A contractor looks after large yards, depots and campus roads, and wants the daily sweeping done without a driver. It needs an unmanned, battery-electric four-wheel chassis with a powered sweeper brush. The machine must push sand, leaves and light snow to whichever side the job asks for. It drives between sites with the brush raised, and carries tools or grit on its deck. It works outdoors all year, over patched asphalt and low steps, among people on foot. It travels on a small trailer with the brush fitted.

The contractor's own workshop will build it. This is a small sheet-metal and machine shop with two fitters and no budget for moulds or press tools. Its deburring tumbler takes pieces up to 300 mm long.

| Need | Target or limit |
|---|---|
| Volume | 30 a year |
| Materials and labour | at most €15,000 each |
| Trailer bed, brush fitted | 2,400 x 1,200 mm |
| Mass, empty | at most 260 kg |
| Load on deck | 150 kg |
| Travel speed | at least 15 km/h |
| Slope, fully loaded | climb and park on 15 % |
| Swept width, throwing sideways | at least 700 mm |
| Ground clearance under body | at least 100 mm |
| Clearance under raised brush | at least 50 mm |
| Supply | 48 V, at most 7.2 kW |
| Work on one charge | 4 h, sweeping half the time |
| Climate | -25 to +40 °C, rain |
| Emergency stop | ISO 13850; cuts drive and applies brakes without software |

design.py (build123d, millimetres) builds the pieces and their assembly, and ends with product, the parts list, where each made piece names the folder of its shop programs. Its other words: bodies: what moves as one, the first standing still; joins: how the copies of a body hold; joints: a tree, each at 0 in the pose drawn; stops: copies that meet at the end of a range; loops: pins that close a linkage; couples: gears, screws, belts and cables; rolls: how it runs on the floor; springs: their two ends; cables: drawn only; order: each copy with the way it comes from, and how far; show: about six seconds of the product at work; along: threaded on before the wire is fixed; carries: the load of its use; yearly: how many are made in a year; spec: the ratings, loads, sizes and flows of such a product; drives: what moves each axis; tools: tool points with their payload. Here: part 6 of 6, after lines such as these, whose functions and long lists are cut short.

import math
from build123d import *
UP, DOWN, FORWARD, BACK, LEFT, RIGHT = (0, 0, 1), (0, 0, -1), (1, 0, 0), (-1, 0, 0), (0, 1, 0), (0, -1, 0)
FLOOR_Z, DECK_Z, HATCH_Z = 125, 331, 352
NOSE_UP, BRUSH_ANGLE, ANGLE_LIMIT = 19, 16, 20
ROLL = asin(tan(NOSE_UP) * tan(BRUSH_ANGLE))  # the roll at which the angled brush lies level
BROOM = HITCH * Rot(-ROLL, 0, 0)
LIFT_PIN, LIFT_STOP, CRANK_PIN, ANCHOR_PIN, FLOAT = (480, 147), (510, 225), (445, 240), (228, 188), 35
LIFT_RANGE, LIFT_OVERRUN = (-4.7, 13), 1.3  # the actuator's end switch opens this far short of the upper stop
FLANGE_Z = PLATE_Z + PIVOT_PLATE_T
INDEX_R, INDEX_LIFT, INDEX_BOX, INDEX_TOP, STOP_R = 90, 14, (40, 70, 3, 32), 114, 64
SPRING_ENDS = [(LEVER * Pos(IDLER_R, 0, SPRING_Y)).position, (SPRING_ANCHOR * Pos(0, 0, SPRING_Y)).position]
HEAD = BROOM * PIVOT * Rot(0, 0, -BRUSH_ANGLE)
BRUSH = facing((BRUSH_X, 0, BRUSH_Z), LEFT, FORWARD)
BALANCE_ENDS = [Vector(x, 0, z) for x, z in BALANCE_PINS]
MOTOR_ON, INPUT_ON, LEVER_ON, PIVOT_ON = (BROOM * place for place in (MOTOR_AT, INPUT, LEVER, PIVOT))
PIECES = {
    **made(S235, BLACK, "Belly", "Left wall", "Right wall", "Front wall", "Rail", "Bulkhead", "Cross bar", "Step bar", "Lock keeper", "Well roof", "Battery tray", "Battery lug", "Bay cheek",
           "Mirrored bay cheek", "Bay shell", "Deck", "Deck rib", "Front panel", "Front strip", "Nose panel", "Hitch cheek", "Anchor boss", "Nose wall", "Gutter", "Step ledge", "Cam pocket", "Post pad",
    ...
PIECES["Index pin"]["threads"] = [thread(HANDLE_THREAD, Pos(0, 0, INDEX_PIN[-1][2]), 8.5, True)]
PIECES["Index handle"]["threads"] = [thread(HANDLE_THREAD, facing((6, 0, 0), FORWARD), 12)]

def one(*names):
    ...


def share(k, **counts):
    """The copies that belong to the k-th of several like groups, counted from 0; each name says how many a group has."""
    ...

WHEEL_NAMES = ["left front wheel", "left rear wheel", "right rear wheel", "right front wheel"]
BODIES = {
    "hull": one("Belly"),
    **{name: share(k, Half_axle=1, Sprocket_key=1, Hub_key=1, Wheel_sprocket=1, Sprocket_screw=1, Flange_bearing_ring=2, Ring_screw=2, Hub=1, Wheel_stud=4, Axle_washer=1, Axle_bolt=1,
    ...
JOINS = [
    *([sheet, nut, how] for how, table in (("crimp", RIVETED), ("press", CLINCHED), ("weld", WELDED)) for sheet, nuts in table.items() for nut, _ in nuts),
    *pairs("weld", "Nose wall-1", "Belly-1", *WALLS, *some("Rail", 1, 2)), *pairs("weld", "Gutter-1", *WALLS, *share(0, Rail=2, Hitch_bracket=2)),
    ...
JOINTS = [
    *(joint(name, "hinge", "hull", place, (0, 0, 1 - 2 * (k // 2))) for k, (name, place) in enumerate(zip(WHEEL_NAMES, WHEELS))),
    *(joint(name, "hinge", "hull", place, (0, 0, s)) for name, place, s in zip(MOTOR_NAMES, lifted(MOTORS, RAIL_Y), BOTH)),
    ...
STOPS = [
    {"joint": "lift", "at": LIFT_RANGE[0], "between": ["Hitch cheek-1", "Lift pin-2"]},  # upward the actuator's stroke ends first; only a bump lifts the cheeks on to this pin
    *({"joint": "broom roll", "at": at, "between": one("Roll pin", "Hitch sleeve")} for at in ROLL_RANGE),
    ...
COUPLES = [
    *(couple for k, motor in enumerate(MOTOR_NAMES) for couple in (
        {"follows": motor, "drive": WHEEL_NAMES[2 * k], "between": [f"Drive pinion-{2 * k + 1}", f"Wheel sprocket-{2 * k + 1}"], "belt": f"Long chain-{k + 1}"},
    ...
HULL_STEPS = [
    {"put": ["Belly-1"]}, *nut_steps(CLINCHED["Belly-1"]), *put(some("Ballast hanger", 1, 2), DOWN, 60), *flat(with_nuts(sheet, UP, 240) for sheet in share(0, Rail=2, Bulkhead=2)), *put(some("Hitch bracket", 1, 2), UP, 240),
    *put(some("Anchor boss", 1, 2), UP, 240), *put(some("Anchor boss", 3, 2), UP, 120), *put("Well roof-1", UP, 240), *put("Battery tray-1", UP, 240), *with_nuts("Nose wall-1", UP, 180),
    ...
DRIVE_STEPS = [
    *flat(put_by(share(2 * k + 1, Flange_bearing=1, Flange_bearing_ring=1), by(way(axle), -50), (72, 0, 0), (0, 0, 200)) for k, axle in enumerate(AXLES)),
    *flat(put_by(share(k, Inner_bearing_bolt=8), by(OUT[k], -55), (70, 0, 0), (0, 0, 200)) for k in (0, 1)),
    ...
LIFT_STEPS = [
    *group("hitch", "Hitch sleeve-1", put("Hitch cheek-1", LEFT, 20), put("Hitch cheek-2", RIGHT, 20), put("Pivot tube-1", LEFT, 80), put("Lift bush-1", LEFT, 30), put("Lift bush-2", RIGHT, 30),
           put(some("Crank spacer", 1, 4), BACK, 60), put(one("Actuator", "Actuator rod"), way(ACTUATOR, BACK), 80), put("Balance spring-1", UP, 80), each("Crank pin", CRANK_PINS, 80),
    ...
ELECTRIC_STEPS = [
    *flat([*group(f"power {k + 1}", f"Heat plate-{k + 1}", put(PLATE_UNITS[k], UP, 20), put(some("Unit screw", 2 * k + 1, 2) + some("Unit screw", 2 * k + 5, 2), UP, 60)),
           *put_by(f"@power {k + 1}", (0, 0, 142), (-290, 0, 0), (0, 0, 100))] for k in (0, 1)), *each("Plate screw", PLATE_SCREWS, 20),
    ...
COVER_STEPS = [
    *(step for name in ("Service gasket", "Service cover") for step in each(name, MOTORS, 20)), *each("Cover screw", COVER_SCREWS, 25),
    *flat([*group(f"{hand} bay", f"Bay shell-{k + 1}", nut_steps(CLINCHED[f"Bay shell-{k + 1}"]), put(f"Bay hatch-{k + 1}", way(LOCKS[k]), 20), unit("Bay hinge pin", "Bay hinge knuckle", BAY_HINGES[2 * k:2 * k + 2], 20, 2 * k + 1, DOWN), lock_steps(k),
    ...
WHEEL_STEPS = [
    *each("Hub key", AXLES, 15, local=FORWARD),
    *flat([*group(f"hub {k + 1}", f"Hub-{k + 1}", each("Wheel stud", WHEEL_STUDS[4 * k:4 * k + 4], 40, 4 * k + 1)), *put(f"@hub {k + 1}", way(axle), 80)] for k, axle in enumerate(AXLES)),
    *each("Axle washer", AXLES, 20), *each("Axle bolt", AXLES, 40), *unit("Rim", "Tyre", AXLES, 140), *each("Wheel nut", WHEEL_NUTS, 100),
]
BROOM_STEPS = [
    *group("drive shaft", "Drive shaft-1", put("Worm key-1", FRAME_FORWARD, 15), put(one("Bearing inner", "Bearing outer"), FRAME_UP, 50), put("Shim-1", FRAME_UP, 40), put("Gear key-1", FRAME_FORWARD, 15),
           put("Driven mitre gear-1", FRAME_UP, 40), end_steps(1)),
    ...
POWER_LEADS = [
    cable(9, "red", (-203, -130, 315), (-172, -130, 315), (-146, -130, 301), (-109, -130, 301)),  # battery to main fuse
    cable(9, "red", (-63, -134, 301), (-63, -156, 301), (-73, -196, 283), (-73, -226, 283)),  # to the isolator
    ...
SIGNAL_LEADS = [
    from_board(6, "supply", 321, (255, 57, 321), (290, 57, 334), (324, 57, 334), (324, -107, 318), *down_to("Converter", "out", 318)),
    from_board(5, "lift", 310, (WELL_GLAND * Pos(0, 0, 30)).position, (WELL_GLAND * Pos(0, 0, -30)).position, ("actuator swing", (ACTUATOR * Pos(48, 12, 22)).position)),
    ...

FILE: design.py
product = {
    "name": "Four-wheel chassis with sweeper brush", "yearly": 30, "pieces": PIECES, "bodies": BODIES, "joins": JOINS, "joints": JOINTS, "stops": STOPS, "couples": COUPLES,
    "loops": [{"between": ["actuator stroke", "lift"], "at": [CRANK_PIN[0], 0, CRANK_PIN[1]], "axis": list(LEFT)}],  # the pin pulls on the end of a slot, in which the broom can ride up
    "springs": [{"copy": "Index spring-1", "from": ["index", list((PIVOT_ON * Pos(INDEX_R, 0, FLANGE_Z + 4)).position)], "to": ["broom roll", list((PIVOT_ON * Pos(INDEX_R, 0, INDEX_TOP - INDEX_BOX[2])).position)]},
                {"copy": "Lever spring-1", "from": ["lever", list((BROOM * Pos(SPRING_ENDS[0])).position)], "to": ["broom roll", list((BROOM * Pos(SPRING_ENDS[1])).position)]},
                {"copy": "Balance spring-1", "from": ["lift", list(BALANCE_ENDS[0])], "to": ["hull", list(BALANCE_ENDS[1])]}],
    "rolls": {"along": list(FORWARD), "wheels": [[name, f"Tyre-{k + 1}"] for k, name in enumerate(WHEEL_NAMES)]},  # the castors roll too while the broom is down
    "drives": [*({"joint": WHEEL_NAMES[2 * k], "by": share(k, Gearmotor=1, Gearmotor_shaft=1), "rated": 144, "peak": 360, "speed": 1376, "brake": True} for k in (0, 1)),  # for both wheels of a side
               {"joint": "lift", "by": one("Actuator", "Actuator rod"), "rated": 550, "peak": 550, "speed": 2.3, "brake": True},  # it has no brake, but its screw locks itself
               {"joint": "brush", "by": one("Brush motor", "Brush motor shaft"), "rated": 26, "peak": 60, "speed": 1800}],
    "tools": [{"on": "Brush shaft-1", "at": list((HEAD * BRUSH).position), "payload_kg": 0}, {"on": "Deck-1", "at": [-100, 0, DECK_Z], "payload_kg": 150}],
    "carries": [{"on": ["Deck-1"], "newtons": 1470}],
    # 48 V rail: battery, 150 A continuous > main fuse 150 A > isolator > contactor 200 A > fuse box; return by the busbar; 25 mm2. The charging socket joins it behind the main fuse, through a fuse of 60 A.
    #   Each traction motor: its controller (75 A, 190 A peak in the phases; set to 55 A at most from the battery, fuse 80 A, 10 mm2), one cable for the phases and one for Hall sensors and brake.
    #   Brush motor: its controller (30 A, 60 A peak in the motor; set to 30 A at most from the battery, fuse 40 A, 6 mm2), through the large socket in the front wall.
    # 12 V rail: fuse 10 A ahead of the contactor > converter 20 A > control board, fuse 20 A, and a fuse for each outlet.
    #   Lift actuator 8 A at most, fuse 10 A: two relays. Computer and modem 2.6 A, fuse 5 A: a plug with the serial link.
    #   Contactor coil, its precharge relay, fan, rear lamps, markers, beacon (through the small socket): a MOSFET each, behind self-resetting fuses of 0.5 to 2 A.
    #   Range sensors (fuse 0.2 A) and the controllers' speed signals: inputs of the board's microcontroller.
    # Stop circuit: the two stop buttons stand in series, with a contact of each in either channel of the safety relay. Its three contacts cut, without software,
    #   the coils of contactor, precharge and lift relays; the enable inputs of all three controllers; and the supply of both brake coils (2 A, fuse 3 A), so the brakes fall in, with 105 N m a side.
    #   It closes again only when the reset button in the left bay is pressed while the contactor's mirror contact shows it open.
    "cables": POWER_LEADS + SIGNAL_LEADS,
    "order": HULL_STEPS + DRIVE_STEPS + LIFT_STEPS + ELECTRIC_STEPS + BROOM_STEPS + COVER_STEPS + WHEEL_STEPS,
    "show": [{"light": True, "seconds": 0.3}, {"move": {"roll": 700, "brush": 1080}, "seconds": 2, "steady": True}, {"move": {"lift": LIFT_RANGE[1]}, "seconds": 0.8}, {"move": {"index": INDEX_LIFT}, "seconds": 0.3},
             {"move": {"brush angle": 2 * BRUSH_ANGLE, "broom roll": 2 * ROLL}, "seconds": 1}, {"move": {"index": 0}, "seconds": 0.3}, {"move": {"lift": 0}, "seconds": 0.8},
             {"move": {"roll": 1400, "brush": 2160}, "seconds": 2, "steady": True}],
    "spec": {"grams": 220000, "volts": 48, "watts": 7200, "hot": {"Battery-1": 45}},
}
